**Below-knee leg prosthesis with a thigh support**

**Who needs it**
- A regional social insurance fund buys by tender for people whose stump cannot carry their full weight, or whose knee needs support from the sides. The thigh must share the load.
- Repairs are done in small local workshops, with hand tools.

**Volume and cost**
- 300 limbs a year, each fitted to one wearer.
- Works cost: 600 euros or less a limb, tooling included.

**The pattern wearer (right leg)**
- Knee axis 510 mm above the floor; knee 95 mm across.
- Stump ends 265 mm below the knee axis. With its sock it is 65 x 70 mm at the end and 85 x 85 mm near the top.
- Thigh 110 mm across above the knee, 130 mm higher up.
- Shoe for a foot 265 mm long and 95 mm wide, with an 18 mm heel.

**Loads**
- Wearer of 90 kg, walking: 1,060 N.
- 120 Nm at the ankle, 60 Nm at the knee.
- Stays on against a pull of 80 N.

**Movement**
- The knee bends at least 95 degrees and stops firmly when straight.
- After heel strike the foot comes down at least 12 degrees, then returns unaided.
- The forefoot bends at least 20 degrees at push-off.

**Limits**
- Mass 3.0 kg at most.
- To go under trousers: 165 mm at most across the knee.
- The thigh support ends 320 mm at most above the knee axis.
- Stump and thigh change during the day: 15 mm of girth to take up on each.

**Use**
- Two years of daily wear, in sweat and rain.
- Screws, nuts and washers to metric ISO or DIN standards.

**The maker**
- A prosthetic works with saddlers, fitters and a small machine shop. It can pay for one moulding tool, and has no forging or stamping press.

---

## What the loads ask for

At the ankle, 120 Nm is 1,060 N acting 113 mm in front of the axis, so the worst case is push-off over the ball of the foot. Two side members share it, at 60 Nm each. The knee's 60 Nm comes when the straight leg meets its stop: 30 Nm a side.

## Two bars from thigh to ankle

The thigh must carry load past a bending knee, so something has to run up each side.

| Layout | For | Against |
|---|---|---|
| Tube under the socket, short hinge bars above | A 30 x 2 mm aluminium tube sees only 104 MPa (120 Nm / 1,155 mm³) | Needs an adapter at each end and a stiff cup to bring 120 Nm into the socket; the hinge bars are still needed |
| Side bars down to an ankle block | One pair of bars serves knee and shank; the socket can be leather | Heavier bars |

I take the bars. The lower ones are 22 x 4 mm, crowned to about 2.5 mm at the edges. The weakest section is at the upper ankle screw, where about 230 mm³ is left: 60 Nm / 230 mm³ = 260 MPa. Mild steel S235 would yield. With a margin of 1.5 it would need two-thirds more thickness, or some 0.35 kg on the two lower bars. 42CrMo4 would hold, but four bars of it weigh 0.87 kg and bring the limb to 3.33 kg. So the bars are titanium Ti-6Al-4V, which yields at some 830 MPa: they weigh 0.87 x 4.43 / 7.85 = 0.49 kg.

The knee axis is 18 mm behind the upper bars' line. Weight that comes down those bars straightens the knee with up to 1,060 N x 18 mm = 19 Nm, so the wearer can stand without a lock.

## A knee hinge that fits under trousers

A 15 x 32 x 9 mm ball bearing would still fit the width. But its 32 mm bore leaves 3.5 mm of wall in a head 39 mm across, and no room for a stop. A plain bearing is also cheaper: a hardened 14 mm stud in the lower bar, and a flanged bronze bush in the upper.

- **Stop.** A 60 degree shoulder on the lower head runs in a 170 degree notch of the upper head, which leaves 110 degrees. At a radius of 17 mm, 30 Nm puts 1.8 kN on it. Bare titanium would gall there, so the heads of the bars are coated with titanium nitride.
- **Bearing.** The stud reacts that 1.8 kN, plus up to 0.5 kN of weight. Over 14 x 4.2 mm of bush that is 39 MPa, with the joint at rest.
- **End play.** A flat pivot screw made here would be 2.9 mm lower a side, but to no standard. So an ISO 7380 M8 screw tightens an ISO 7093 washer on the stud's end, not on the bar. That leaves 0.2 mm nominal. Four lengths held to 0.04 mm either way give 0.04 to 0.36 mm, before the thrust washer's own tolerance.

Soft flaps cover the studs on the inside and leave 99 mm for the 95 mm knee.

## An ankle that comes flat and returns

A solid ankle with a cushion heel has fewer parts. For 12 degrees, though, its heel must give 60 mm x tan 12° = 13 mm out of some 20 mm of foam, and a worn cushion means a new foot. I use a single axis between two rubber buffers; the rear one lifts out.

- **Front buffer**, 35 mm before the axis: 110 Nm gives 3.1 kN, or 3.1 MPa on its 1,010 mm². I expect that at 5 degrees toe up; to be tested.
- **Rear buffer**, 29 mm behind the axis and 35 mm long: squeezed 2.5 mm at rest and about 10 mm at 15 degrees toe down. Both buffers are pressed at rest, so the foot centres itself.
- **Stops.** Block and keel meet at 15 degrees toe down and 8 degrees toe up.

A T-bolt ties the pivot to the block. At 120 Nm the front buffer lifts with 3.4 kN and the wearer presses down with 1.06 kN, so the bolt is pulled by 2.4 kN. Its M10 lock nut, at 20 Nm on top of its own drag, clamps with 20 / (0.2 x 0.010) = 10 kN. Wood sets under that, so five conical spring washers in series hold 1.25 mm of travel. After 0.3 mm of set, about 7.5 kN is left.

## Getting 120 Nm out of wood

Screws into beech would work loose. Two 12 mm stainless sleeves cross the block instead, 41 mm apart, and their ends enter the backs of the bars. If they took all the moment, each would carry 120 / 0.041 = 2.9 kN, a mean of 3.6 to 3.9 MPa on the wood. The M5 screws only hold the bars on. The bars stand 0.3 mm clear in their recesses, so the block may swell.

## A toe that bends without breaking

The keel ends near the ball of the foot. Spring leaves roll on its tip, which has a radius of 80 mm. A 0.3 mm leaf sees 193,000 x 0.3 / (2 x 80) = 360 MPa; one leaf as thick as all four would see 1,450 MPa. So there are four thin ones, free to slide on each other.

## Leather that is cut flat

Every limb has its own measurements, so shells must not need tools. Socket, corset and brim have straight lines from edge to edge and unroll flat. The socket laces behind and the corset in front, over gaps of 15 mm or more. The front brim flares under the knee as a shelf, backed by a steel band.

Lacing alone would have to be tight to hold the limb up. A waist belt does it, through a strap on the outer upper bar. At the strap's rivet, 80 N puts 2.7 MPa on the 2 mm leather ear.

## Pieces and how they are made

Forging dies would have to fit bars that change with the wearer. The one mould goes to the foot. One cavity gives one side and length, so before release the tool must get exchangeable cavities for left and right feet and other sizes; their number and cost have to be worked out.

| Pieces | Material | Process | What it asks of the shape |
|---|---|---|---|
| Bars | Titanium Ti-6Al-4V | Cut from plate, bent hot, milled; heads coated | One bend each; lower bars start as thick as their stop |
| Studs, T-bolt | 42CrMo4 | Turned; studs hardened and ground, the T-bolt also milled | Round forms, few flats |
| Knee and ankle bushes | Phosphor bronze | Turned, reamed | One flange |
| Pivot housing, keel bush | Aluminium 6061-T6 | Milled; turned | Bores in line |
| Cross sleeves | Stainless 303 | Cut from drawn bar, tapped | Stock diameter |
| Keel, ankle block | Beech | Routed, bored; varnished or painted | Pockets open to the cutter |
| Foot | Polyurethane foam | Moulded round the keel | 2 degrees of draft |
| Toe leaves | Stainless spring steel 301 | Cut from strip, edges polished | Flat |
| Buffers, sole plug, toe belting | Natural rubber | Cut from cord and sheet | Constant section |
| Socket floor and its plug; end pad | Plywood; felt | Cut; plywood varnished | Flat |
| Front band | Mild steel S235 | Cut, rolled | Unrolls flat |
| Shells, linings, straps | Leather | Cut flat, damped, rolled | Unrolls flat |
| Hinge covers | Leather | Wet-formed over a pad | Shallow domes |

Bought: the ankle's pin, washers and nut, the knee's thrust and pivot washers, screws, rivets with their washers, one spacer, eyelets, buckles, foam cord, laces and a spare stump sock. There are no cables or hoses; only the laces and straps need routing.

## Building it and opening it again

1. Fit bush, leaves and belting to the keel, and mould the foot round them.
2. Assemble the pivot and bolt it to the keel bush. Set the buffers in.
3. Glue the sleeves into the block, lower it over the T-bolt and tighten the nut from above.
4. Fit the cuff and floor, then close the socket round the block's spigot.
5. Build each hinge on the bench. Screw and rivet the bars on, then line the socket; the linings cover the rivet tails.
6. Line and pad the brim, then add corset, covers and belt.

For service, the end pad lifts out with its plug. A 16 mm socket on an extension then reaches the ankle nut, and the foot comes off. The hinge covers are sewn only at the top and fold up to bare the pivot screws.

## Check against the brief

| Target | Verdict |
|---|---|
| 1,060 N, 120 Nm, 60 Nm | To be tested; the stresses above are by hand |
| 80 N pull | To be tested |
| Knee 95 degrees, firm stop | Met: 110 degrees |
| Foot down 12 degrees, returns | Travel met: 15 degrees; return to be tested |
| Forefoot 20 degrees | To be tested; laid out for 25 |
| Knee, thigh, shoe and stump sizes | Knee met: 99 mm for 95; the padded brim just below the knee is 89 mm across inside and has to give. Thigh met: the corset is 110 to 135 mm across inside. Shoe met: the foot is 265 x 94 mm, its heel 18 mm up. Stump **open**: the socket is 68 x 79 mm inside at the stump's end and 90 x 96 mm near the top, so its pattern must be taken in, mostly from front to back |
| 165 mm across the knee | Met: 153 mm over the covers |
| 320 mm above the knee | Met: 287 mm with piping |
| 15 mm of girth | Corset met: 17 mm at its lowest eyelets, more above. Socket **open**: its gap is 15 mm at the lowest eyelets, more above, but slack on the stump can use up all of it until the pattern is taken in; below them the socket is fixed, and a spare stump sock, 15 mm / 2π = 2.4 mm thicker, comes with the limb to fill it |
| 3.0 kg | Not shown: by estimate, 2.75 kg with a light foam in the foot, and about 0.2 kg more for the dense one it needs, make 2.95 kg. Steel bars would add 0.87 x (1 - 4.43 / 7.85) = 0.38 kg and miss it. The 0.05 kg left must cover laces, glue and varnish, so these have to be added up before release, and a finished limb must confirm the sum on the scales. The titanium bars cost more and bend nearly twice as far, so price and stiffness have to be worked out |
| Two years, sweat and rain | To be tested; the coating may wear through at the knee's stop, and the steel front band may rust faster against titanium, so it must be plated or become stainless steel |
| Metric standard fasteners | Met by the bought ones, the pivot screws among them; **missed** by the T-bolt, which is made here with an M10 thread. Whether it may stay a made part is a question to the fund |
| Local repair | Hand tools reach the ankle nut and pivot screws; pressed bushes need a vice |
| 600 euros | Not costed, nor are the hours for 300 limbs a year worked out; both are due before release. Plain bearings, flat-cut leather, cut bars and a single mould serve it, but titanium bars, their coating and the mould's extra cavities count against it |

The model does not yet have the mould, with its extra cavities, or the spare stump sock.

Weak spots that stay open:
- The dense, tough foam of the foot costs mass.
- Hinges and ankle have no seals, only grease under leather; they need seals or a set greasing interval.
- The glued linings cannot be taken out to wash; a way to clean or replace them has to be worked out.

design.py (build123d, millimetres) builds the pieces and their assembly, and ends with product, the parts list, where each made piece names the folder of its shop programs. Its other words: bodies: what moves as one, the first standing still; joins: how the copies of a body hold; joints: a tree, each at 0 in the pose drawn; holds_by: the pair that keeps a setting, or hand, or load; stops: copies that meet at the end of a range; cables: drawn only; order: each copy with the way it comes from, and how far; show: about six seconds of the product at work; stands: false if it is held, hung or bolted down; set: formed after fitting; bends: pressed aside as the other moves; limbs: a latch, tab or flap that bends as part of its piece; carries: the load of its use; yearly: how many are made in a year; spec: the ratings, loads, sizes and flows of such a product; tolerances: datums, sizes and fits that matter, by piece. Part 1 of 3:

FILE: design.py
"""Below-knee prosthesis of leather and titanium bars, right limb. x points to the toe, y to the wearer's left."""
import math
from bisect import bisect
from functools import cache
from itertools import accumulate

from build123d import *


# ---- Axes
KNEE_X, KNEE_Z, FLEXION = 26, 510, 110
ANKLE_Z, TOE_DOWN, TOE_UP, TOE_OUT = 65, 15, 8, 10
STANCE_UP = 5  # in walking the front buffer ends the toe-up here, short of the stop
FOREFOOT_X, FOREFOOT_Z, FOREFOOT_BEND = 132, 14, 25

# ---- Side bars, drawn from the knee axis: x forward, y up, z outward
BAR_T, BAR_BEND_R, BAR_Y = 4, 16, 55  # BAR_Y: from the limb's middle to the lower bar's head
CROWN_R, CROWN_RISE, CROWN_OUT_R, CROWN_OUT = 36, 0.2, 60, 16  # the crown's arc, its apex over the land, its run-out
LOWER_W, LOWER_X, LOWER_END_Z, LOWER_END_R = 22, 12, 88, 8
LOWER_KINK_Z, LOWER_LEAN, LOWER_KINK_R, LOWER_CROWN_Z = 405, 14, 200, 472
LOWER_BEND_Z, LOWER_SLOPE = 488, 3.5
UPPER_W, UPPER_X, UPPER_END_R, UPPER_CROWN_Z = 20, 44, 7, 576
UPPER_BEND_Z, UPPER_SLOPE = 556, 3
UPPER_TOP_Z = {"outer": 783, "inner": 762}
UPPER_RIVET_Z, UPPER_PITCH, UPPER_RIVETS = 590, {"outer": 62, "inner": 55}, 4
SOCKET_RIVET_Z, BAND_RIVET_Z, SCREW_Z, HANGER_RIVET_Z = (260, 334, 396), (462, 475), (111, 152), 757
RIVET_WASHER_D, RIVET_WASHER_T, RIVET_WASHER_BORE = 7, 0.5, 3.2  # ISO 7089 M3
RIVET_D, RIVET_HOLE, RIVET_HEAD_D, RIVET_HEAD_H = 3, 3.1, 5.7, 1.35
RIVET_TAIL_D, RIVET_TAIL_H, RIVET_TAIL_TAPER, RIVET_SINK = 5, 0.6, 0.6, 0.9  # peening draws the washer into the shell, and the lining is glued over it
BAND_RIVET_L, BAND_TAIL, SNAP_HOLE = 10, (5.2, 1.5), 8  # the snap reaches the band's rivets through holes in the brim's collar, which its lining then covers
SCREW_D, SCREW_PITCH, SCREW_L, SCREW_HEAD_D, SCREW_DOME, SCREW_HOLE = 5, 0.8, 16, 9.3, 1.2, 5.3  # ISO 2010 M5
SLEEVE_D, SLEEVE_HOLE, SLEEVE_THREAD_L = 12, 12.1, 16  # behind each pair of screws a sleeve of drawn bar crosses the ankle block
SLEEVE_SEAT_D, SLEEVE_SEAT = SLEEVE_D + 0.05, 1.5  # its ends enter the bars' backs and take the shear off the screws

# ---- Knee hinge
HEAD_R, HORN_R, RING_R, HINGE_GAP, LOWER_SHOULDER = 14.5, 19.5, 13.5, 1, -6
STOP_R, STOP_W, STOP_H, STOP_ANGLE, STOP_ARC = 17, 6, 4, -54, 60  # a solid shoulder on the lower head, between two of the upper head
STOP_CORNER_R, STOP_ROOT_R = 2.2, 0.5
STUD_D, STUD_FLANGE_D, STUD_FLANGE_T, STUD_ROOT_R = 14, 19, 1.5, 0.5
KNEE_BUSH_D, KNEE_BUSH_L = 17, 3.6  # its flange lies between the two heads
THRUST_D, THRUST_T, THRUST_BORE, SKIM_D, SKIM = 26, 1.5, 14.1, 28, 0.2  # an ISO 6525 thrust washer, and its skimmed seat on the upper head
PIVOT_THREAD, PIVOT_PITCH, PIVOT_L = 8, 1.25, 12  # ISO 7380 M8
PIVOT_WASHER = (24, 2, 8.4)  # ISO 7093 M8: diameter, thickness, bore
PRESS, RUNNING = 0.04, 0.05  # interference and play, on the diameter
END_PLAY, HINGE_BAND = 0.2, 0.04  # along the knee's axis; the stud, both heads and the bush's flange are each held to that band, either way
LEAD_IN, WOOD_LEAD_IN = 0.4, 1
RING_S = BAR_T + HINGE_GAP
THRUST_S = RING_S + BAR_T - SKIM
STUD_L = THRUST_S + THRUST_T + END_PLAY  # the pivot screw tightens its washer on the stud's end, which leaves the hinge its end play

# ---- Hinge covers: rows of (above the axis, rear, front, height, fullness)
COVER_T, WELT_T, WELT_BORE_R, WELT_ANGLES = 1.5, 5, 16, (18, 135)
COVER_R = 23
COVER = [(-23, -23, 23, 16.5, 2.7), (6, -22, 24, 16.5, 2.8), (18, -16, 25, 14.5, 3), (30, -7, 27, 10.5, 3.5), (45, 1, 29.5, 8, 4), (62, 5.5, 30.5, 7.5, 4.5)]
FLAP_R = 20
FLAP = [(-20, -20, 21, 5.5, 2.4), (6, -19, 23, 5.5, 2.4), (16, -16.5, 24, 5, 2.6), (26, -13, 25, 4, 3)]

# ---- Limb models that the leather is formed on: two rows of (z, x of the widest line, rear, front, half width, turn)
# Their sides run straight from row to row, so that each hide unrolls flat
FACING_T, LINING_T, TONGUE_T, STRAP_T, STRAP_W = 1, 1, 1.5, 2, 20


def lower_y(z):
    """From the limb's middle to the inside of the lower bar."""
    return BAR_Y - (LOWER_BEND_Z - z) * math.tan(math.radians(LOWER_SLOPE))


def upper_y(z):
    """From the limb's middle to the inside of the upper bar."""
    return BAR_Y + RING_S + (z - UPPER_BEND_Z) * math.tan(math.radians(UPPER_SLOPE))


THIGH = ((575, UPPER_X, -25, 96, upper_y(575), 0), (790, UPPER_X, -39, 101, upper_y(790), 0))
SHIN = ((215, LOWER_X, -41.5, 44, lower_y(215) - FACING_T, 0), (420, LOWER_X, -44.5, 62, lower_y(420) - FACING_T, 0))
FLARE = ((428, -17.5, -120, 63.2, lower_y(428), 0), (480, 41.3, -120, 87.2, lower_y(480), 0))  # the shelf under the knee; it runs flush out of SHIN and ends at the bars
INSTEP = ((45, 3, -58.5, 109, 38.5, -TOE_OUT), (93, 9, -48, 44, 33.5, 0))

# ---- Corset. Edges are rows of (angle round the limb from the front, z)
CORSET_T, CORSET_GAP = 3, 7  # the lace can take up 19 mm
CORSET_TOP = [(0, 773), (30, 768), (90, 771), (140, 768), (180, 769), (221, 777), (241, 785), (270, 792), (306, 790), (327, 785), (350, 777), (360, 773)]
CORSET_HEM = [(CORSET_GAP, 583), (8.5, 579.5), (12.5, 578), (50, 581), (66, 579), (75, 570), (78.5, 558), (81, 546), (88, 538), (102, 537), (111, 544), (114, 560), (116, 605), (119, 617), (125, 621), (180, 620),
              (235, 621), (241, 617), (244, 605), (246, 560), (248, 540), (254, 537), (278, 538), (287, 544), (291, 558), (295, 571), (303, 579), (316, 581), (347.5, 578), (351.5, 579.5), (360 - CORSET_GAP, 583)]
BINDING_W, BINDING_T, PIPING_D = 7, 1, 5
CORSET_EYELET_A, CORSET_EYELET_Z, CORSET_EYELET_PITCH, CORSET_EYELETS = 14.5, 591, 32, 5
CORSET_TONGUE_Z, CORSET_TONGUE_LIFT = (584, 765), [(-32, -2.5), (-20, -4), (20, -4), (33, 0), (40, 0)]
PATCH_TOP, PATCH_HEM = [(-16, 766), (-13, 771), (10, 766), (42, 761)], [(-16, 738), (-14, 729), (-9, 726), (42, 726)]
CORSET_STRAP = [(-101, 760), (-85, 765), (-66, 767), (-43, 763), (-30, 759.5), (-3, 751)]
CORSET_STRAP_LIFT = [(-101, 12), (-86, 12.2), (-66, 8), (-43, 6.2), (-31, 8), (-15, STRAP_T), (-3, STRAP_T)]
CORSET_BUCKLE_A, CLOSING_PITCH, TIGHTER_HOLES, LOOSER_HOLES = -45, 12, 2, {"corset": 3, "socket": 4}
THREAD_D, STITCH_IN, CROSS_SEAMS, CROSS_SEAM_L = 0.8, 3, (-42, -30), 16  # rows of stitches, and their distance from an edge
HEM_SEAMS = ((36, 77), (289, 324))  # the lining is sewn down round the arches before the bars

# ---- Socket
SOCKET_T, SOCKET_FOOT_Z, SEAM_A = 4, 208, 178.8
SOCKET_TOP = [(0, 430.2), (13, 432), (30, 437.8), (52, 445.2), (71, 450.6), (84, 452), (87.5, 453), (88.7, 473), (90, 477.5), (94, 475), (99, 469), (108, 457), (121, 445.5), (140, 440), (180, 438)]
OPENING_A, OPENING_Z, OPENING_ROUND = 163, 254, 10  # the laced opening takes up 20 mm, and the socket is butt-sewn below it
SOCKET_EYELET_A, SOCKET_EYELET_Z, SOCKET_EYELET_PITCH, SOCKET_EYELETS = 146, 274, 26, 6
SOCKET_TONGUE_Z, SOCKET_TONGUE_LIFT = (246, 432), [(102, 0), (112, 0), (136, -4), (224, -4), (238, -2.5)]
FOOT_BAND_Z, FOOT_BAND_T = (191, 223), FACING_T
BAND_T, BAND_A, BAND_LAP, COLLAR_T, COLLAR_A, COLLAR_END_X = 2, 93, 9.5, 3, 94, 13.6  # BAND_LAP: how far the band runs past its rivets
BRIM_SEAM = [(0, 430.5), (20, 432.3), (40, 438), (60, 445.5), (75, 450.8), (86, 452.3), (COLLAR_A, 452.3)]  # SOCKET_TOP, in the angles of FLARE
BAND_TOP = [(0, 454), (19, 457), (37, 466.5), (59, 476), (83, 479.5), (90, 480), (BAND_A, 480)]
COLLAR_TOP = [(0, 460), (19, 462), (37, 468.8), (59, 478.2), (83, 481.8), (90, 481.8), (92, 480), (COLLAR_A, 478)]
ROLL_D, ROLL_SKIN, ROLL_BEND_R, ROLL = 15, 1, (23, 34, 23), [(45, 52, 489.5), (62.5, 51.5, 488.5), (81.5, 0, 462)]  # the corners of its path, from one end to the front
RIM_D, RIM_BEND_R, RIM = 10, (18, 35), [(45, 50, 487), (7.5, 48.5, 482.5), (-19.5, 41, 445.5), (-38.5, 13, 443.5)]
SKIRT_A, SKIRT_DROP = 89, 0.5  # the skirt covers the collar above the band, and ends under the roll
SOCKET_STRAP = [(-230, 421), (-180, 421), (-130, 422), (-95, 425), (-69, 424.5), (-56, 423)]
SOCKET_STRAP_LIFT = [(-230, 0), (-212, 0), (-178, 10), (-152, 12), (-135, 9.5), (-114, 6.2), (-90, 5.3), (-72, 7), (-56, 8)]
SOCKET_BUCKLE_A, STRAP_TIP = -114, 11
FLOOR_T, PAD_T, PAD_NOTCH_R = 6, 10, 10  # a finger lifts the pad by its notch
FLOOR_HOLE, FLOOR_PLUG_D = 50, 49.5  # the plug lies on the rim of the nut's well and comes out with the pad
EYELET_D, EYELET_BORE, EYELET_FLANGE_D, EYELET_FLANGE_T, LACE_D = 5, 4.4, 8.5, 0.6, 3.5

# ---- Ankle block, with its grain upright: rows of (z, x of the widest line, rear, front, half width, fullness behind and before)
BLOCK = [(70, 6, -49.5, 59, 32.5, 2, 2.3), (78, 7, -50, 54, 33, 2, 2.3), (93, 9, -48, 44, 33.4, 2, 2), (105, 10, -45, 37, 34, 2.2, 2.2), (118, 10, -41, 34, 34.5, 2.3, 2.3),
         (132, 10, -39, 33.5, 35, 2.3, 2.3), (155, 11, -39, 36.5, 35.5, 2.2, 2.2), (191, 12, -41, 41.8, 35.7, 2, 2), (SOCKET_FOOT_Z, 12, -41.4, 43.4, 36.8, 2, 2)]
SPIGOT_H, GLUE_GAP, RECESS_PLAY = 20, 0.15, 0.3  # the bars stand clear in their recesses, so that the wood may swell
SPIGOT_TOP_Z = SOCKET_FOOT_Z + SPIGOT_H
LINING_FOOT_Z = SPIGOT_TOP_Z + FLOOR_T + 1
UNDERSIDE_Z, HEEL_STOP_X, NOSE_X, KEY_CORNER_R = 75, -22, 52.5, 2.6
WELL_D, WELL_Z, BOLT_HOLE = 44, 172, 13  # the nut is reached from above, through the socket's floor; the bolt passes 1 mm behind the sleeves
# The nut, at 20 N m, draws 10 kN: 12 MPa on end grain under the washer, 14 over the collar. If the wood sets 0.3 mm the spring washers keep 7.5 kN, against a pull of 2.4 kN in stance
PLATE_WASHER = (35, 5, BOLT_HOLE)  # DIN 6340, size 13, hardened: diameter, thickness, bore
WASHER_SEAT_D, WASHER_SEAT_Z = PLATE_WASHER[0] + 0.5, WELL_Z - 4  # the seat centres it
SPRING_WASHER_D, SPRING_WASHER_T, SPRING_WASHER_H = 23, 2.5, 2.95  # DIN 6796 M10, as fitted; it is 3.2 high when free
SPRING_WASHERS = 5  # in series and an odd number: the lowest has its rim on the hard washer, the highest its crown under the nut
SPRING_Z = WASHER_SEAT_Z + PLATE_WASHER[1]
NUT_Z = SPRING_Z + SPRING_WASHERS * SPRING_WASHER_H
CUFF_T = 1.5
CUFF_HEM = [(0, 67), (30, 67), (60, 63), (76, 57), (88, 47), (98, 44), (180, 44)]
CUFF_TOP = [(0, 93), (45, 92), (68, 88), (85, 86.5), (105, 90), (130, 93), (180, 93)]

# ---- Foot, along its own middle line: rows of (x, outer side, inner side, sole, top, fullness, widest line)
FOOT = [(-60, -33, 33, 18, 122, (2.6, 3), 37), (0, -40, 40, 18, 126, (2.8, 3), 34), (35, -38.5, 39.5, 15, 111, (2.2, 3), 29), (70, -40, 41, 8, 76, (2.1, 3.2), 21),
        (105, -47, 43, 1, 59, (2.1, 3.5), 14), (145, -51, 43, 0, 45, (2.2, 3.5), 10), (205, -47, 41, 0, 31, (2.3, 3.2), 9)]
HEEL_ROUND, TOE_ROUND, FOOT_SECTIONS, FOOT_DRAFT, LIP_X, LIP_Z = 38, 42, 32, 2, 60, 74

# ---- Inside the foot
KEEL_HALF, KEEL_HEEL_X, KEEL_TOP_X, KEEL_TIP_X, KEEL_HEEL_R, KEEL_CORNER_R = 29, -49, 58, 124, 25.5, 8
KEEL_SIDE = [(KEEL_HEEL_X, 24.5), (42, KEEL_HALF), (KEEL_TOP_X, 23), (KEEL_TIP_X, 20)]
KEEL_ARCH_Z, KEEL_BALL_Z = 30, 13
ROCKER_X, ROCKER_R, KEEL_NOSE_R = 106, 80, 3  # the keel's tip curves up, and the leaves roll on it at 360 MPa
KEEL_SOLE = [(KEEL_HEEL_X, 45), (-22, KEEL_ARCH_Z), (24, KEEL_ARCH_Z), (88, KEEL_BALL_Z), (ROCKER_X, KEEL_BALL_Z)]  # it rises behind, over a cushion of foam
KEEL_BACK = [(KEEL_TIP_X, 24), (KEEL_TOP_X, ANKLE_Z), (KEEL_HEEL_X, ANKLE_Z)]
LEAF_X, LEAF_W, LEAF_TIP_W, LEAF_CORNER_R = (89, 184), 38, 14, 5
LEAVES, LEAF_T = 4, 0.3  # they slide on each other: at the forefoot's full bend, even if held fast at the keel's tip, 1 N m and 440 MPa (610 under a spread load)
LEAF_PACK = LEAVES * LEAF_T
LEAF_SCREW_AT, LEAF_SCREW_D, LEAF_SCREW_L, LEAF_HEAD_D, LEAF_HEAD_H, LEAF_HOLE, LEAF_PILOT = (99, 8), 3.5, 16, 7, 2.4, 3.9, 2.5  # DIN 96 wood screws
BELTING_X, BELTING_W, BELTING_T = (105, 190), 42, 3
BUFFER_PRESS, BUFFER_GRIP = 0.5, 3  # each buffer's foot is pushed into a recess of the keel, and a wider pocket above it gives the rubber room to bulge
REAR_ROOM, FRONT_ROOM = 3.5, 3  # all round; at full toe-down the rear buffer fills 82% of its room
REAR_BUFFER_AT, REAR_BUFFER_D, REAR_ROOF_Z, REAR_SQUEEZE = (-29, -3.5, 48.5), 20, 81, 2.5
REAR_SEAT_D = REAR_BUFFER_D + 2 * REAR_ROOM  # shallow, with 6 mm of the block behind it
FRONT_BUFFER_AT, FRONT_BUFFER, FRONT_BUFFER_T = (35, 0, 55.3), (42, 28), 20  # across and along the foot; the rear buffer keeps it pressed, and at rest the two balance with 7.5 N m each
HOUSING_R, HOUSING_W, HOUSING_Z, HOUSING_FLOOR_Z, HOUSING_CORNER_R, FORK_W, POCKET_PLAY = 12, 40, 39, 53, 4, 17, 0.2
AXLE_D, AXLE_L, AXLE_SLIP, SET_SCREW_D, SET_SCREW_PITCH = 10, 40, 0.03, 4, 0.7  # ISO 8734 pin; ISO 4026 M4
EYE_D, EYE_W, EYE_BELOW, COLLAR_D, COLLAR_AF, COLLAR_Z, COLLAR_H = 20, 16, 9, 42, 21, 13, 10
BUSH_D, BUSH_FLANGE_D, BUSH_FLANGE_T, BUSH_SEAT_D = 14, 17, 1.5, 17.5
BUSH_L = (HOUSING_W - EYE_W) / 2 - BUSH_FLANGE_T - RUNNING  # pressed in from outside; its inner end stands proud and guides the eye
STEM_D, STEM_PITCH, STEM_TOP_Z, STEM_THREAD_L, STEM_ROOT_R = 10, 1.5, 202, 20, 1  # M10
FOOT_BOLT_D, FOOT_BOLT_PITCH, FOOT_BOLT_L, FOOT_BOLT_HOLE, FOOT_BOLT_Z = 8, 1.25, 16, 8.5, 35  # ISO 7380 M8
KEEL_BUSH_D, KEEL_FLANGE_D, KEEL_FLANGE_T, KEEL_BUSH_BORE = 22, 40, 4, 15  # the foot bolt, at 16 N m, clamps this bush to the housing and no wood
KEEL_BUSH_Z = KEEL_ARCH_Z - KEEL_FLANGE_T
PLUG_D, PLUG_Z, PLUG_L = 16, 19, 11  # squeezed into the bush's bore

# ---- Belt and hanging straps. A course is rows of (straight, turn, radius, skew of the fold) and a last straight
BELT_W, BELT_T, BELT_AT, BELT_SWING, BELT_TILT, BELT_RISE = 30, 3, (49, 130, 758), 39, 8, 18
BELT = [(63, -36, 15, 0), (18, 23, 25, 0), (6, -61, 60, 0), (46, 20, 25, 0), (46, -83, 9, 0), (11, -88, 12, 0), (182, 53, 80, 0), (4, 19, 190, 0), (20, -16, 170, 0),
        (9, -86, 21, 0), (4, -63, 34, 0), (14, -30, 85, 0), (11, -29, 70, 0), (83,)]
BELT_BUCKLE_S, CHAPE_S, BILLET_S, KEEPER_S = 40, 248, 78, 8
BILLET = [(68, 33, 16, 0), (25, -16, 21, 0), (65, 88, 8, 0), (3, 80, 11, 0), (5, 18, 43, 0), (18,)]
HANGER = [(51.5, -32, 115, -45), (34, -92, 6, 5.5), (18, -39.5, 4, 13), (45, 95, 5, 10), (45, 115, 4, -35), (86,)]
HANGER_X, HANGER_Z, HANGER_FALL, HANGER_BUCKLE_S = 24, 741, 35, 220.5
EAR_R, SPACER_D, SPACER_T = (13, 9), 10, 4  # the ear stands on a spacer, so that the strap and its rivet swing clear over the bar
CHAPE_W, CHAPE, CHAPE_BUCKLE = 44, [(24, -90, 3, 0), (27,)], 17
KEEPER_W, KEEPER_T, KEEPER_L, KEEPER_H, KEEPER_R, KEEPER_SEAM = 9, 1.5, 33, 13.5, 2.5, 1  # round its middle layer
TAB_T, TAB_LEG, TAB_R, TAB_SLOT = 1.5, 17, 2.25, 3
TAB = [(TAB_LEG, 205, TAB_R, 0), (5.2, -25, 4, 0), (7,)]
SWIVEL_LEG, SWIVEL_X = 20, 12  # the hanger's buckle turns on a rivet in the chape, to point down when worn
SWIVEL = [(SWIVEL_LEG, *TAB[0][1:]), TAB[1], (12,)]
STRAP_HOLE_D, STRAP_HOLE_PITCH, STRAP_LEVEL = 3.5, 18, 6
BELT_TIPS, BILLET_TIPS, HANGER_TIPS, CHAPE_TIPS = (12, 12), (8, 16), (8, 30), (0, 16)  # lengths over which the two ends are rounded
BILLET_PRONG_S, HANGER_END, HANGER_PITCH = 121, 9, 27
BILLET_HOLES = [(BILLET_PRONG_S + k * STRAP_HOLE_PITCH, STRAP_HOLE_D) for k in range(-1, 2)]
HANGER_HOLES = [(HANGER_END, RIVET_HOLE), *((HANGER_BUCKLE_S + k * HANGER_PITCH, STRAP_HOLE_D) for k in range(4))]
WIRE_D, BUCKLE_L, BUCKLE_W, BUCKLE_RAKE, HEEL_Z, PRONG_D, PRONG_X = 2.5, 17, 24.5, 22.5, 3, 1.5, -6
PRONG = [(0, HEEL_Z), (-4, 3.6), (-8, 10.2), (-16.5, 11.3)]

SIDES = {"outer": -1, "inner": 1}
ON_FOOT = Rot(0, 0, -TOE_OUT)
UPRIGHT = (Align.CENTER, Align.CENTER, Align.MIN)
HANGING = (Align.CENTER, Align.CENTER, Align.MAX)


# ======== Smooth curves and lofted bodies
def eased(table, x):
    """The value at x on a curve that passes through the rows (x, value) and never overshoots them."""
    if not isinstance(table, list):
        return table
    xs, ys = zip(*table)
    rates = [(ys[i + 1] - ys[i]) / (xs[i + 1] - xs[i]) for i in range(len(xs) - 1)]
    slopes = [rates[0], *(2 * p * q / (p + q) if p * q > 0 else 0 for p, q in zip(rates, rates[1:])), rates[-1]]
    k = min(max(bisect(xs, x) - 1, 0), len(xs) - 2)
    h = xs[k + 1] - xs[k]
    t = (x - xs[k]) / h
    return (1 + 2 * t) * (1 - t) ** 2 * ys[k] + t * (1 - t) ** 2 * h * slopes[k] + t * t * (3 - 2 * t) * ys[k + 1] + t * t * (t - 1) * h * slopes[k + 1]


def both_sides(table):
    """An edge given for one side of the limb, continued to the other."""
    return sorted({*table, *((-a, z) for a, z in table)})


def shifted(table, da=0, dz=0):
    return [(a + da, z + dz) for a, z in table]


def polar(r, angle):
    return r * math.cos(math.radians(angle)), r * math.sin(math.radians(angle))


def section(x, y0, y1, z0, z1, n, mid, slope):
    """The outline across X at x: y0 to y1 wide at height mid, z0 to z1 high. n, above and below: 2 an ellipse, 3 full. Both halves lean in by slope, the draft."""
    y, half, edges = (y0 + y1) / 2, (y1 - y0) / 2, []
    for high, power in zip((z1 - mid, z0 - mid), n):
        if abs(high) < 1e-6:
            edges.append(Edge.make_line((x, y1, mid), (x, y0, mid)))
            continue
        lean = min(slope * abs(high), 0.6 * half)
        turns = [k * math.pi / 200 for k in range(201)]
        rise = [abs(math.sin(t)) ** (2 / power) if 0 < k < 200 else 0 for k, t in enumerate(turns)]
        fine = [(y + (half - lean * r) * math.copysign(abs(math.cos(t)) ** (2 / power), math.cos(t)), mid + high * r) for t, r in zip(turns, rise)]
        run = [0, *accumulate(map(math.dist, fine, fine[1:]))]
        spots = [(bisect(run, s := run[-1] * k / 12) - 1, s) for k in range(1, 12)]
        points = [fine[0], *([p + (q - p) * (s - run[i]) / (run[i + 1] - run[i]) for p, q in zip(fine[i], fine[i + 1])] for i, s in spots), fine[-1]]
        ways = [Vector(0, -lean, way * high).normalized() * (run[-1] / 12) for way in (1, -1)]
        edges.append(Edge.make_spline([Vector(x, *p) for p in points], ways, parameters=list(range(13)), scale=False))
    return Wire(edges)


def domed(rows, x, share=1):
    """The row at x, drawn in to that share of its size."""
    stations, *columns = zip(*((*r[:5], *r[5], r[6]) for r in rows))
    y0, y1, z0, z1, above, below, mid = (eased(list(zip(stations, column)), x) for column in columns)
    y = (y0 + y1) / 2
    return x, y + (y0 - y) * share, y + (y1 - y) * share, mid + (z0 - mid) * share, mid + (z1 - mid) * share, above, below, mid


def laid(rows, start=0, end=0, count=30):
    """The rows with their ends closed, at even steps: a loft through uneven sections bulges."""
    first, last = rows[0][0], rows[-1][0]
    dome = [(1 - math.sqrt(1 - share * share), share) for share in (0.12, 0.2, 0.3, 0.4, 0.5, 0.6, 0.7, 0.8, 0.87, 0.93, 0.97, 0.99)]
    marks = [(first + start * depth, share) for depth, share in dome if start] + [(first + start + (last - end - first - start) * k / count, 1) for k in range(count + 1)]
    rows = [domed(rows, *mark) for mark in marks + [(last - end * depth, share) for depth, share in dome[::-1] if end]]
    run = [0, *accumulate(math.hypot(b[0] - a[0], max(abs(v - u) for u, v in zip(a[1:5], b[1:5]))) for a, b in zip(rows, rows[1:]))]
    even = [[eased(list(zip(run, column)), run[-1] * i / (count - 1)) for column in zip(*rows)] for i in range(count)]
    return [(*r[:5], r[5:7], r[7]) for r in even]


def body(rows, start=0, end=0, count=30, draft=0, at=Plane.XY):
    """A smooth solid along X through rows (x, y0, y1, z0, z1, n, mid); start and end are the depths of its domed ends."""
    return Solid.make_loft([at * section(*r, math.tan(math.radians(draft))) for r in laid(rows, start, end, count)])


# ======== Leather wrapped on a limb model
def girth(row, a):
    """The point of a model's row whose normal points a degrees round from the front."""
    z, x, rear, front, half, turn = row
    c, s = polar(1, a - turn)
    long = front - x if c > 0 else x - rear
    reach = math.hypot(long * c, half * s)
    u, v = x + long * long * c / reach, half * half * s / reach
    c, s = polar(1, turn)
    return Vector(u * c - v * s, u * s + v * c, z)


def outward(model, a):
    rise, flat = girth(model[1], a) - girth(model[0], a), Vector(*polar(1, a))
    return Vector(flat.X, flat.Y, -rise.dot(flat) / rise.Z).normalized()


def on(model, a, z, lift=0):
    """The point of a model at angle a and height z, lifted off its surface."""
    low, high = girth(model[0], a), girth(model[1], a)
    return low + (high - low) * ((z - low.Z) / (high.Z - low.Z)) + outward(model, a) * lift


def spot(model, a, z, lift=0):
    """A place on a model, with its z pointing outward."""
    return Plane(on(model, a, z, lift), z_dir=outward(model, a)).location


def wrap(model, first, last, hem, top, lift=0, step=3):
    """The straight lines (angle, hem, top, normal) of a sheet's inner face that lies round a model from angle first to last."""
    stops = sorted({first, last, *(a for table in (hem, top, lift) if isinstance(table, list) for a, _ in table if first + 0.5 < a < last - 0.5)})
    angles = [a + (b - a) * k / n for a, b in zip(stops, stops[1:]) for n in [max(math.ceil((b - a) / step), min(4, math.ceil(2 * (b - a))))] for k in range(n)]
    lines = []
    for a in [*angles, last]:
        z0, z1 = eased(hem, a), eased(top, a)
        low, high = (on(model, a, z, eased(lift, a)) for z in (z0, z1))
        before, after = (on(model, b, (z0 + z1) / 2, eased(lift, b)) for b in (a - 0.05, a + 0.05))
        lines.append((a, low, high, (after - before).cross(high - low).normalized()))
    return lines


def ribbon(lines, thickness, closed=False):
    """The sheet of that thickness that stands on those straight lines."""
    marks = [line[0] for line in lines]
    corners = [(low, high, high + normal * thickness, low + normal * thickness) for _, low, high, normal in lines]
    edges = [Edge.make_spline(list(points[:-1] if closed else points), periodic=closed, parameters=marks) for points in zip(*corners)]
    faces = [Face.make_surface_from_curves(edges[k - 1], edges[k]) for k in range(4)]
    ends = [] if closed else [Face(Wire.make_polygon(corners[k])) for k in (0, -1)]
    return Solid(Shell(faces + ends))


def shell(model, first, last, hem, top, lift, thickness):
    """A plain hide laid round a model and trimmed to its edges, square to its face."""
    low, high = (pick(z for _, z in edge) if isinstance(edge, list) else edge for pick, edge in ((min, hem), (max, top)))
    with BuildPart() as part:
        add(ribbon(wrap(model, first - 0.3, last + 0.3, low - 5, high + 5, lift, step=4), thickness))
        add(ribbon(wrap(model, first, last, hem, top, lift - 2), thickness + 4), mode=Mode.INTERSECT)
    return part.part


def punch(places, d, depth=16):
    with Locations(*places):
        Cylinder(d / 2, depth, rotation=(0, 0, 40), mode=Mode.SUBTRACT)


def lead_in(places, d, size=LEAD_IN):
    """Chamfers the mouths of holes; each place's z points out of its hole."""
    with Locations(*places):
        Cone(d / 2, d / 2 + 2 * size, 2 * size, mode=Mode.SUBTRACT)


def rim_points(model, edge, angles, lift, above):
    """Corners of a cord's path that runs along an edge, above it."""
    def point(a):
        return on(model, a, eased(edge, a), lift)
    return [point(a) + outward(model, a).cross(point(a + 0.5) - point(a - 0.5)).normalized() * above for a in angles]


def rounded_path(points, radii=()):
    """Straights and arcs past those corners, as wide as they can be if no radii are given: (start of the arc, middle, end, radius, angle) for each."""
    arcs = []
    for k, (before, corner, after) in enumerate(zip(points, points[1:], points[2:])):
        back, ahead = (before - corner).normalized(), (after - corner).normalized()
        half = math.radians(180 - back.get_angle(ahead)) / 2
        radius = radii[k] if radii else math.floor(0.48 * min((before - corner).length, (after - corner).length) / math.tan(half))
        leg = radius * math.tan(half)
        arcs.append((corner + back * leg, corner + (back + ahead).normalized() * radius * (1 / math.cos(half) - 1), corner + ahead * leg, radius, math.degrees(2 * half)))
    return arcs


def cord(points, radii, d, wall=0):
    """A round cord, or with a wall a sleeve, laid past those corners."""
    with BuildPart() as part:
        with BuildLine() as path:
            here = points[0]
            for start, middle, end, *_ in rounded_path(points, radii):
                Line(here, start)
                ThreePointArc(start, middle, end)
                here = end
            Line(here, points[-1])
        with BuildSketch(Plane(points[0], z_dir=points[1] - points[0])):
            Circle(d / 2)
            if wall:
                Circle(d / 2 - wall, mode=Mode.SUBTRACT)
        sweep(path=path.wire())
    return part.part


# ======== Straps that hang free
def folds(course):
    """(middle, length round the arc, turn, radius, skew) of each fold along the flat strap, and the strap's length."""
    s, found = 0, []
    for run, turn, radius, skew in course[:-1]:
        arc = math.radians(abs(turn)) * radius / math.cos(math.radians(skew))
        found.append((s + run + arc / 2, arc, turn, radius, skew))
        s += run + arc
    return found, s + course[-1][0]


def rotated(v, axis, angle):
    return v * math.cos(angle) + axis.cross(v) * math.sin(angle) + axis * (axis.dot(v) * (1 - math.cos(angle)))


def along(course, s, across=0):
    """Where the point (s, across) of the flat strap's middle layer lies once it is folded: (point, heading, normal)."""
    point, heading, normal = Vector(s, across, 0), Vector(1, 0, 0), Vector(0, 0, 1)
    for middle, arc, turn, radius, skew in reversed(folds(course)[0]):
        square, start = Vector(*polar(1, -skew)), Vector(middle - arc / 2, 0, 0)
        past = min((Vector(s, across, 0) - start).dot(square), math.radians(abs(turn)) * radius)
        if past > 0:
            axis, centre = square.cross(Vector(0, 0, math.copysign(1, turn))), start + Vector(0, 0, math.copysign(radius, turn))
            point = centre + rotated(point - square * past - centre, axis, past / radius)
            heading, normal = rotated(heading, axis, past / radius), rotated(normal, axis, past / radius)
    return point, heading, normal


def station(course, s, lift=0):
    """A place on a strap: x along it, z out of its face."""
    point, heading, normal = along(course, s)
    return Plane(point + normal * lift, x_dir=heading, z_dir=normal).location


def strap_width(course, width, tips, s):
    """Each end is rounded over the length in tips."""
    into = [max(d, 0) / tip for d, tip in zip((s, folds(course)[1] - s), tips) if tip and d < tip]
    return width * (0.2 + 0.8 * math.sqrt(max(1 - (1 - into[0]) ** 2, 0)) ** 1.4) if into else width


def strap(course, width, thickness, tips=(0, 0)):
    """A strap laid along a course."""
    found, length = folds(course)
    skews = [(tips[0], 0), *((s, math.tan(math.radians(skew))) for middle, arc, _, _, skew in found for s in (middle - arc / 2, middle + arc / 2)), (length - tips[1], 0)]
    marks = {abs(end - tip * (k / 6) ** 2) for end, tip in zip((0, length), tips) for k in range(7)}
    for k, ((a, _), (b, _)) in enumerate(zip(skews, skews[1:])):
        count = max(math.ceil(abs(found[k // 2][2]) / 12), 3) if k % 2 else 2 * max(math.ceil(math.sqrt(b - a)), 1)
        shares = [i / count if k % 2 else (1 - math.cos(math.pi * i / count)) / 2 for i in range(count)]
        marks |= {s for share in shares if tips[0] + 0.5 < (s := a + (b - a) * share) < length - tips[1] - 0.5}
    lines = []
    for s in sorted(marks):
        half, skew = strap_width(course, width, tips, s) / 2, eased(skews, min(max(s, tips[0]), length - tips[1]))
        (low, _, _), (high, _, _), (_, _, normal) = along(course, s - half * skew, -half), along(course, s + half * skew, half), along(course, s)
        lines.append((s, low - normal * (thickness / 2), high - normal * (thickness / 2), normal))
    return ribbon(lines, thickness)


# ======== Side bars and knee hinges
def bar_plane(bend_z, slope):
    """The inner face of a bar's shaft, with its origin on the bend."""
    return Plane((0, bend_z - KNEE_Z, 0), x_dir=(1, 0, 0), z_dir=(0, -math.sin(math.radians(slope)), math.cos(math.radians(slope))))


def on_bar(bend_z, slope, x, z, lift=0):
    """The place on a bar's shaft at the limb's x and z."""
    return bar_plane(bend_z, slope).location * Pos(x - KNEE_X, (z - bend_z) / math.cos(math.radians(slope)), lift)


def lower_x(z):
    return LOWER_X + max(z - LOWER_KINK_Z, 0) * math.tan(math.radians(LOWER_LEAN))


def on_lower(z, lift=0):
    return on_bar(LOWER_BEND_Z, LOWER_SLOPE, lower_x(z), z, lift)


def on_screw(z, lift=0):
    """A place on a screw of the ankle block, which points straight across the limb."""
    return Pos(on_lower(z).position) * Pos(0, 0, lift)


def on_upper(z, lift=0):
    return on_bar(UPPER_BEND_Z, UPPER_SLOPE, UPPER_X, z, lift)


def upper_rivets(side):
    return [UPPER_RIVET_Z + k * UPPER_PITCH[side] for k in range(UPPER_RIVETS)]


def lower_middle(first_z, last_z):
    """The lower bar's middle line in the plane of its shaft."""
    plane = bar_plane(LOWER_BEND_Z, LOWER_SLOPE)
    with BuildLine() as line:
        FilletPolyline(*(tuple(plane.to_local_coords(on_lower(z).position))[:2] for z in (first_z, LOWER_KINK_Z, last_z)), radius=LOWER_KINK_R)
    return line.wire()


@cache
def lower_outline():
    half, lean = LOWER_W / 2, math.tan(math.radians(LOWER_LEAN))
    x, foot, kink, top = LOWER_X - KNEE_X, LOWER_END_Z - KNEE_Z, LOWER_KINK_Z - KNEE_Z, LOWER_SHOULDER
    wide, shift = half * math.hypot(1, lean), half * math.tan(math.radians(LOWER_LEAN / 2))
    with BuildSketch() as sketch:
        Polygon((x - half, foot), (x + half, foot), (x + half, kink - shift), (x + (top - kink) * lean + wide, top), (HEAD_R / 2, HEAD_R * 0.8), (0, 0),
                (x + (top - kink) * lean - wide, top), (x - half, kink + shift), align=None)
        Circle(HEAD_R)
        for corner, radius in (((x - half, foot), LOWER_END_R), ((x + half, foot), LOWER_END_R), ((x + half, kink), LOWER_KINK_R - half), ((x - half, kink), LOWER_KINK_R + half),
                               ((-HEAD_R / 2, -HEAD_R), half / 2), ((HORN_R, top), half / 2)):
            fillet(sketch.vertices().sort_by_distance(corner)[0], radius)
    return sketch.sketch


def stop_recess():
    """The notch in the upper bar's head that the lower head's shoulder runs in, from extension to flexion."""
    with BuildSketch() as notch:
        front, rear = STOP_ANGLE + STOP_ARC / 2, STOP_ANGLE - STOP_ARC / 2 - FLEXION
        Polygon((0, 0), *(polar(2 * HORN_R, a) for a in (rear, (rear + front) / 2, front)), align=None)
        Circle(RING_R, mode=Mode.SUBTRACT)
        fillet(notch.vertices().filter_by(lambda v: math.hypot(v.X, v.Y) < HORN_R), STOP_CORNER_R)
    return notch.sketch


def stop_plan():
    with BuildSketch() as plan:
        Polygon((0, 0), *(polar(2 * HORN_R, STOP_ANGLE + way * STOP_ARC / 2) for way in (-1, 1)), align=None)
        Circle(STOP_R + STOP_W / 2, mode=Mode.INTERSECT)
        Circle(STOP_R - STOP_W / 2, mode=Mode.SUBTRACT)
        fillet(plan.vertices().filter_by(lambda v: math.hypot(v.X, v.Y) < STOP_R), STOP_CORNER_R)
        fillet(plan.vertices().filter_by(lambda v: math.hypot(v.X, v.Y) > STOP_R + STOP_W / 3), STOP_ROOT_R)
    return plan.sketch


@cache
def upper_outline(side):
    half, x, top, neck = UPPER_W / 2, UPPER_X - KNEE_X, UPPER_TOP_Z[side] - KNEE_Z, UPPER_BEND_Z - KNEE_Z
    with BuildSketch() as sketch:
        Polygon((x + half, top), (x - half, top), (x - half, neck - half), (-half / 2, 0), (HORN_R - 1, 0), (x + half, neck + half), align=None)
        Circle(HORN_R)
        for corner, radius in (((x + half, top), UPPER_END_R), ((x - half, top), UPPER_END_R), ((x + half, neck + half), 6 * UPPER_W), ((x - half, neck - half), 2 * UPPER_W),
                               ((0, HORN_R), half), ((HORN_R, 2), UPPER_W)):
            fillet(sketch.vertices().sort_by_distance(corner)[0], radius)
    return sketch.sketch


def bent_blank(outline, bend_z, slope):
    """A bar's outline, bent once below or above its head."""
    bend, reach = bend_z - KNEE_Z, 500
    way = math.copysign(reach, bend)
    line = [Vector(-way / 10, 0), Vector(bend, 0), Vector(bend, 0) + Vector(*polar(way, slope))]
    outer = [line[0] + Vector(0, BAR_T), line[1] + Vector(-BAR_T * math.tan(math.radians(slope / 2)), BAR_T), line[2] + Vector(*polar(BAR_T, slope + 90))]
    with BuildPart() as blank:
        with BuildSketch(Plane.YZ) as edge:
            Polygon(*line, *outer[::-1], align=None)
            for corner, radius in zip((line[1], outer[1]), (BAR_BEND_R, BAR_BEND_R + BAR_T)[:: 1 if bend < 0 else -1]):
                fillet(edge.vertices().sort_by_distance(corner)[0], radius)
        extrude(amount=60, both=True)
        extrude(outline, amount=60, both=True, mode=Mode.INTERSECT)
    return blank.part


def crown_waste(path, width, plane):
    """What is cut off a shaft's face along its middle line; the cut lifts out at the line's end."""
    end, way = path.position_at(1), path.tangent_at(1)
    forward, up = polar(CROWN_OUT_R, CROWN_OUT - 90)
    with BuildPart() as waste:
        with BuildLine() as line:
            add(path)
            TangentArc(end, end + way * forward + Vector(0, 0, CROWN_OUT_R + up), tangent=way)
        with BuildSketch(Plane(path.position_at(0) + Vector(0, 0, BAR_T + CROWN_RISE), x_dir=(path.tangent_at(0).Y, 0, 0), z_dir=-path.tangent_at(0))):
            Rectangle(width + 2, 5)
            with Locations((0, -CROWN_R)):
                Circle(CROWN_R, mode=Mode.SUBTRACT)
        sweep(path=line.wire())
    return plane.location * waste.part


@cache
def make_lower_bar_outer():
    with BuildPart() as bar:
        add(bent_blank(lower_outline(), LOWER_BEND_Z, LOWER_SLOPE))
        add(crown_waste(lower_middle(LOWER_END_Z - 5, LOWER_CROWN_Z), LOWER_W, bar_plane(LOWER_BEND_Z, LOWER_SLOPE)), mode=Mode.SUBTRACT)
        punch([on_lower(z) for z in SOCKET_RIVET_Z + BAND_RIVET_Z], RIVET_HOLE)
        punch([on_screw(z) for z in SCREW_Z], SCREW_HOLE)
        lead_in([on_screw(z, BAR_T) for z in SCREW_Z], SCREW_HOLE, (SCREW_HEAD_D - SCREW_HOLE) / 2)
        with Locations(*(on_screw(z, SLEEVE_SEAT) for z in SCREW_Z)):
            Cylinder(SLEEVE_SEAT_D / 2, BAR_T, align=HANGING, mode=Mode.SUBTRACT)
        extrude(Pos(0, 0, BAR_T) * stop_plan(), amount=STOP_H)
        head = bar.faces().filter_by(Plane.XY).filter_by_position(Axis.Z, BAR_T - 0.01, BAR_T + 0.01)[0]
        fillet(head.inner_wires()[0].edges(), STOP_ROOT_R)
        punch([Pos(0, 0)], STUD_D)
        lead_in([Rot(180, 0, 0)], STUD_D)
    return bar.part


def make_lower_bar_inner():
    with BuildPart() as bar:
        add(make_lower_bar_outer().mirror(Plane.XY))
    return bar.part


def upper_middle(side):
    plane = bar_plane(UPPER_BEND_Z, UPPER_SLOPE)
    return Wire([Edge.make_line(*(plane.to_local_coords(on_upper(z).position) for z in (UPPER_TOP_Z[side] + 5, UPPER_CROWN_Z)))])


def upper_holes(side):
    return upper_rivets(side) + [HANGER_RIVET_Z] * (side == "outer")


def upper_bar(side):
    with BuildPart() as bar:
        add(bent_blank(upper_outline(side), UPPER_BEND_Z, UPPER_SLOPE))
        add(crown_waste(upper_middle(side), UPPER_W, bar_plane(UPPER_BEND_Z, UPPER_SLOPE)), mode=Mode.SUBTRACT)
        extrude(stop_recess(), amount=2 * BAR_T, both=True, mode=Mode.SUBTRACT)
        punch([on_upper(z) for z in upper_holes(side)], RIVET_HOLE)
        punch([Pos(0, 0)], KNEE_BUSH_D)
        lead_in([Rot(180, 0, 0)], KNEE_BUSH_D)
        with Locations((0, 0, BAR_T - SKIM)):
            Cylinder(SKIM_D / 2, BAR_T, align=UPRIGHT, mode=Mode.SUBTRACT)
    return bar.part


def make_upper_bar_outer():
    return upper_bar("outer")


def make_upper_bar_inner():
    with BuildPart() as bar:
        add(upper_bar("inner").mirror(Plane.XY))
    return bar.part


def turned(profile):
    """The face inside the outline [(radius, z)], to be revolved about z."""
    with BuildSketch(Plane.XZ) as half:
        Polygon(*profile, align=None)
    return half.sketch


def stud_profile(stock=0):
    seat, journal, flange = (STUD_D + PRESS) / 2 + stock, (STUD_D - RUNNING) / 2 + stock, STUD_FLANGE_D / 2
    return [(journal - LEAD_IN, STUD_L), (journal, STUD_L - LEAD_IN), (journal, BAR_T), (seat, BAR_T - LEAD_IN), (seat, 0), (flange, 0), (flange, -STUD_FLANGE_T)]


def make_hinge_stud():
    with BuildPart() as stud:
        revolve(turned([(0, STUD_L), *stud_profile(), (0, -STUD_FLANGE_T)]), Axis.Z)
        fillet(stud.edges().filter_by(GeomType.CIRCLE).filter_by_position(Axis.Z, 0, 0).sort_by(SortBy.RADIUS)[0], STUD_ROOT_R)
        punch([Pos(0, 0)], PIVOT_THREAD, 4 * STUD_L)
    return stud.part


def bush_profile(d, length, flange_d, flange_t):
    """The outside of a flanged bush that is pressed into a bore of diameter d."""
    r = (d + PRESS) / 2
    return [(r - LEAD_IN / 2, length), (r, length - LEAD_IN), (r, 0), (flange_d / 2, 0), (flange_d / 2, -flange_t)]


def flanged_bush(bore, d, length, flange_d, flange_t):
    with BuildPart() as bush:
        revolve(turned([(bore / 2, length), *bush_profile(d, length, flange_d, flange_t), (bore / 2, -flange_t)]), Axis.Z)
        lead_in([Pos(0, 0, -flange_t) * Rot(180, 0, 0)], bore)
    return bush.part


KNEE_BUSH = (STUD_D, KNEE_BUSH_D, KNEE_BUSH_L, THRUST_D, HINGE_GAP)
ANKLE_BUSH = (AXLE_D + RUNNING, BUSH_D, BUSH_L, BUSH_FLANGE_D, BUSH_FLANGE_T)


def make_knee_bush():
    return flanged_bush(*KNEE_BUSH)


def pear(rows, end_r, way, wall=0):
    """The outside of a hinge cover that bulges the way of +z or -z or, with a wall, the room in it."""
    sized = [(up + wall * (k == 0) + wall * (k == len(rows) - 1), rear + wall, front - wall, -2 * wall, high - wall, (n, 12), 0) for k, (up, rear, front, high, n) in enumerate(rows)]
    solid = body([(r[0], -r[2], -r[1], *r[3:]) for r in sized], start=end_r - wall, count=24, at=Plane((0, 0, 0), x_dir=(0, 1, 0), z_dir=(0, 0, 1)))
    return solid if way > 0 else solid.mirror(Plane.XY)


def leather_dome(rows, end_r, way):
    with BuildPart() as dome:
        add(pear(rows, end_r, way))
        add(pear(rows, end_r, way, COVER_T), mode=Mode.SUBTRACT)
    return dome.part


def make_cover_outer():
    return leather_dome(COVER, COVER_R, 1)


def make_cover_inner():
    return leather_dome(COVER, COVER_R, -1)


def make_flap_outer():
    return leather_dome(FLAP, FLAP_R, -1)


def make_flap_inner():
    return leather_dome(FLAP, FLAP_R, 1)

def make_welt():
    with BuildPart() as welt:
        with BuildSketch():
            (low, _, low_front, *_), (top, top_rear, top_front, *_) = FLAP[1], FLAP[-1]
            Polygon(polar(WELT_BORE_R - 3, WELT_ANGLES[0]), (low_front, low + 1), (top_front, top), (top_rear, top), polar(COVER_R, WELT_ANGLES[1]), polar(WELT_BORE_R - 3, WELT_ANGLES[1]), align=None)
            Circle(WELT_BORE_R, mode=Mode.SUBTRACT)
        extrude(amount=WELT_T)
    return welt.part


# ======== Corset
def bar_spots(model, side, heights):
    return [spot(model, 90 * SIDES[side], z) for z in heights]


def eyelet_rows(first, pitch, count):
    return [first + k * pitch for k in range(count)]


def corset_eyelets():
    return [spot(THIGH, way * CORSET_EYELET_A, z) for way in (-1, 1) for z in eyelet_rows(CORSET_EYELET_Z, CORSET_EYELET_PITCH, CORSET_EYELETS)]


CORSET_EDGES = (THIGH, CORSET_GAP, 360 - CORSET_GAP, CORSET_HEM, CORSET_TOP)


def corset_layer(lift, thickness, rivets=()):
    with BuildPart() as layer:
        add(shell(*CORSET_EDGES, lift, thickness))
        punch(corset_eyelets(), EYELET_D)
        if rivets:
            punch(rivets, RIVET_HOLE)
    return layer.part


def make_corset():
    return corset_layer(-CORSET_T, CORSET_T, [place for side in SIDES for place in bar_spots(THIGH, side, upper_holes(side))])


def make_corset_lining():
    return corset_layer(-CORSET_T - LINING_T, LINING_T)


def sheet(lines, thickness, holes=(), d=STRAP_HOLE_D):
    """A wrapped piece with its punched holes."""
    with BuildPart() as piece:
        add(ribbon(lines, thickness))
        if holes:
            punch(holes, d, 3 * thickness + 2)
    return piece.part


def binding_lines():
    return wrap(THIGH, CORSET_GAP, 360 - CORSET_GAP, shifted(CORSET_TOP, dz=-BINDING_W), CORSET_TOP)


def make_binding():
    return sheet(binding_lines(), BINDING_T)


def piping_points():
    count = 30
    return rim_points(THIGH, CORSET_TOP, [CORSET_GAP + (360 - 2 * CORSET_GAP) * k / count for k in range(count + 1)], -1, PIPING_D / 2 - 0.3)


def make_piping():
    return cord(piping_points(), (), PIPING_D)


def tongue_lines(model, heights, lifts, wall):
    (first, _), (last, _), corner = lifts[0], lifts[-1], 6
    hem, top = ([(first, z + way * corner), (first + corner, z), (last - corner, z), (last, z + way * corner)] for z, way in zip(heights, (1, -1)))
    return wrap(model, first, last, hem, top, shifted(lifts, dz=-wall - LINING_T - TONGUE_T), step=1.5)


def corset_tongue_lines():
    return tongue_lines(THIGH, CORSET_TONGUE_Z, CORSET_TONGUE_LIFT, CORSET_T)


def make_corset_tongue():
    return sheet(corset_tongue_lines(), TONGUE_T)


def patch_lines():
    return wrap(THIGH, PATCH_TOP[0][0], PATCH_TOP[-1][0], PATCH_HEM, PATCH_TOP)


def make_strap_patch():
    return sheet(patch_lines(), STRAP_T)


def closing_lines(model, middle, lifts, shares):
    """A closing strap round a model; shares: its width along it, as a part of the whole."""
    angles = sorted({a for a, _ in middle + shares})
    hem, top = ([(a, eased(middle, a) + way * eased(shares, a) * STRAP_W / 2) for a in angles] for way in (-1, 1))
    return wrap(model, angles[0], angles[-1], hem, top, lifts, step=1.5)


def strap_point(model, middle, lifts, a):
    return on(model, a, eased(middle, a), eased(lifts, a))


def buckle_place(model, middle, a, way):
    """A buckle's tab on a shell, with the heel bar at angle a and x the way that the strap's tail runs."""
    seat = a + 4 * way
    heading = strap_point(model, middle, 0, seat + way) - strap_point(model, middle, 0, seat - way)
    normal = outward(model, seat)
    place = Plane(on(model, seat, eased(middle, seat), -0.3), x_dir=heading - normal * heading.dot(normal), z_dir=normal).location
    return place * Pos(-(strap_point(model, middle, 0, seat) - strap_point(model, middle, 0, a)).length, 0)


def closing_holes(model, middle, lifts, buckle, way, looser):
    """Holes along a closing strap: the one that the prong stands in, tighter ones toward the root and looser ones toward the tail."""
    prong, angles = (buckle * Pos(PRONG_X, 0, STRAP_LEVEL)).position, [a / 4 for a in range(4 * middle[0][0], 4 * middle[-1][0])][::way]
    points = [strap_point(model, middle, lifts, a) for a in angles]
    run = [0, *accumulate((q - p).length for p, q in zip(points, points[1:]))]
    first = run[min(range(len(points)), key=lambda k: (points[k] - prong).length)]
    found = [bisect(run, first + k * CLOSING_PITCH) - 1 for k in range(-TIGHTER_HOLES, looser + 1)]
    return [Plane(points[k], z_dir=(points[k + 1] - points[k - 1]).cross(on(model, angles[k], 1) - on(model, angles[k], 0))).location for k in found]


def corset_buckle():
    return buckle_place(THIGH, CORSET_STRAP, CORSET_BUCKLE_A, -1)


def corset_strap_lines():
    tip, root = CORSET_STRAP[0][0], CORSET_STRAP[-1][0]
    return closing_lines(THIGH, CORSET_STRAP, CORSET_STRAP_LIFT, [(tip, 0.35), (tip + 1.5, 0.7), (tip + 6, 1), (root, 1)])


def make_corset_strap():
    return sheet(corset_strap_lines(), STRAP_T, closing_holes(THIGH, CORSET_STRAP, CORSET_STRAP_LIFT, corset_buckle(), -1, LOOSER_HOLES["corset"]))


# ======== Socket
def socket_eyelets():
    return [spot(SHIN, way * SOCKET_EYELET_A, z) for way in (-1, 1) for z in eyelet_rows(SOCKET_EYELET_Z, SOCKET_EYELET_PITCH, SOCKET_EYELETS)]


def socket_edges(foot_z):
    return SHIN, -SEAM_A, SEAM_A, foot_z, both_sides(SOCKET_TOP)


def socket_layer(lift, thickness, foot_z, rivets=()):
    with BuildPart() as layer:
        add(shell(*socket_edges(foot_z), lift, thickness))
        floor = [(180 - (180 - OPENING_A) * c, OPENING_Z + OPENING_ROUND * (1 - s)) for k in range(1, 12) for c, s in [polar(1, 15 * k)]]
        add(ribbon(wrap(SHIN, floor[0][0], floor[-1][0], floor, KNEE_Z, lift - 2), thickness + 4), mode=Mode.SUBTRACT)
        punch(socket_eyelets(), EYELET_D)
        if rivets:
            punch(rivets, RIVET_HOLE)
    return layer.part


def make_socket():
    return socket_layer(-SOCKET_T, SOCKET_T, SOCKET_FOOT_Z, [place for side in SIDES for place in bar_spots(SHIN, side, SOCKET_RIVET_Z)])


def make_socket_lining():
    return socket_layer(-SOCKET_T - LINING_T, LINING_T, LINING_FOOT_Z)


def socket_tongue_lines():
    return tongue_lines(SHIN, SOCKET_TONGUE_Z, SOCKET_TONGUE_LIFT, SOCKET_T)


def make_socket_tongue():
    return sheet(socket_tongue_lines(), TONGUE_T)


def foot_band_lines():
    return wrap(SHIN, -SEAM_A, SEAM_A, *FOOT_BAND_Z)


def make_foot_band():
    return sheet(foot_band_lines(), FOOT_BAND_T)


def hinge(side):
    """A knee hinge's place: its origin on the inside of the lower bar's head. The inner bars are mirrored, so their z points inward."""
    return Plane((KNEE_X, SIDES[side] * BAR_Y, KNEE_Z), x_dir=(1, 0, 0), z_dir=(0, -1, 0)).location


def outside(side, place):
    """A place given on the outer bars, taken to that side; its z points outward."""
    plane = Plane(hinge("outer") * place)
    flip = lambda v: Vector(v.X, -SIDES[side] * v.Y, v.Z)
    return Plane(flip(plane.origin), x_dir=flip(plane.x_dir), z_dir=flip(plane.z_dir)).location


def band_rivets():
    return [outside(side, on_lower(z)) for side in SIDES for z in BAND_RIVET_Z]


def brim_lines(last, hem, top, lift, thickness):
    """The straight lines of one layer of the brim, marked by their distance round it. The middle of its lower edge lies at the height of hem."""
    hem = [(a, z - outward(FLARE, a).Z * (lift + thickness / 2)) for a, z in hem]
    lines = wrap(FLARE, -last, last, both_sides(hem), both_sides(top), lift, step=1.5)
    run = accumulate(((p[2] - q[2]).length for p, q in zip(lines, lines[1:])), initial=0)
    return [(s, *line[1:]) for s, line in zip(run, lines)]


def brim_layer(lines, thickness, end, holes=(), d=RIVET_HOLE):
    """A layer of the brim, cut off behind the plane end."""
    with BuildPart() as layer:
        add(ribbon(lines, thickness))
        split(bisect_by=end)
        if holes:
            punch(holes, d)
    return layer.part


def front_band_lines():
    return brim_lines(BAND_A, BRIM_SEAM, BAND_TOP, -BAND_T, BAND_T)


def make_front_band():
    end = Plane((LOWER_X - BAND_LAP, 0, LOWER_KINK_Z), z_dir=(1, 0, -math.tan(math.radians(LOWER_LEAN))))
    return brim_layer(front_band_lines(), BAND_T, end, band_rivets())


def collar_lines():
    return brim_lines(COLLAR_A, BRIM_SEAM, COLLAR_TOP, -BAND_T - COLLAR_T, COLLAR_T)


def snap_holes():
    """Places square to the collar, over the tails of the band's rivets."""
    lines, tails = collar_lines(), [(rivet * Pos(0, 0, -BAND_T - COLLAR_T / 2)).position for rivet in band_rivets()]
    return [Plane(tail, z_dir=min(lines, key=lambda line: (tail - line[1]).cross((line[2] - line[1]).normalized()).length)[3]).location for tail in tails]


def make_brim_collar():
    return brim_layer(collar_lines(), COLLAR_T, Plane.YZ.offset(COLLAR_END_X), snap_holes(), SNAP_HOLE)


def brim_lining_lines():
    return brim_lines(COLLAR_A, BRIM_SEAM, COLLAR_TOP, -BAND_T - COLLAR_T - LINING_T, LINING_T)


def make_brim_lining():
    return brim_layer(brim_lining_lines(), LINING_T, Plane.YZ.offset(COLLAR_END_X))


def skirt_lines():
    return wrap(FLARE, -SKIRT_A, SKIRT_A, both_sides(BAND_TOP), both_sides(shifted(COLLAR_TOP, dz=-SKIRT_DROP)), -BAND_T)


def make_brim_skirt():
    return sheet(skirt_lines(), BAND_T)


def roll_path():
    return [Vector(x, -y, z) for x, y, z in ROLL[:-1]] + [Vector(*corner) for corner in ROLL[::-1]], ROLL_BEND_R


def make_brim_roll():
    return cord(*roll_path(), ROLL_D, ROLL_SKIN)


def rim_path(side):
    return [Vector(x, SIDES[side] * y, z) for x, y, z in RIM], RIM_BEND_R


def make_rim_cord_outer():
    return cord(*rim_path("outer"), RIM_D, ROLL_SKIN)


def make_rim_cord_inner():
    return cord(*rim_path("inner"), RIM_D, ROLL_SKIN)


def socket_buckle():
    return buckle_place(SHIN, SOCKET_STRAP, SOCKET_BUCKLE_A, 1)


def socket_strap_lines():
    root, tip = SOCKET_STRAP[0][0], SOCKET_STRAP[-1][0]
    return closing_lines(SHIN, SOCKET_STRAP, SOCKET_STRAP_LIFT, [(root, 1), (tip - STRAP_TIP - 2, 1), (tip - STRAP_TIP + 2, 0.85), (tip, 0.1)])
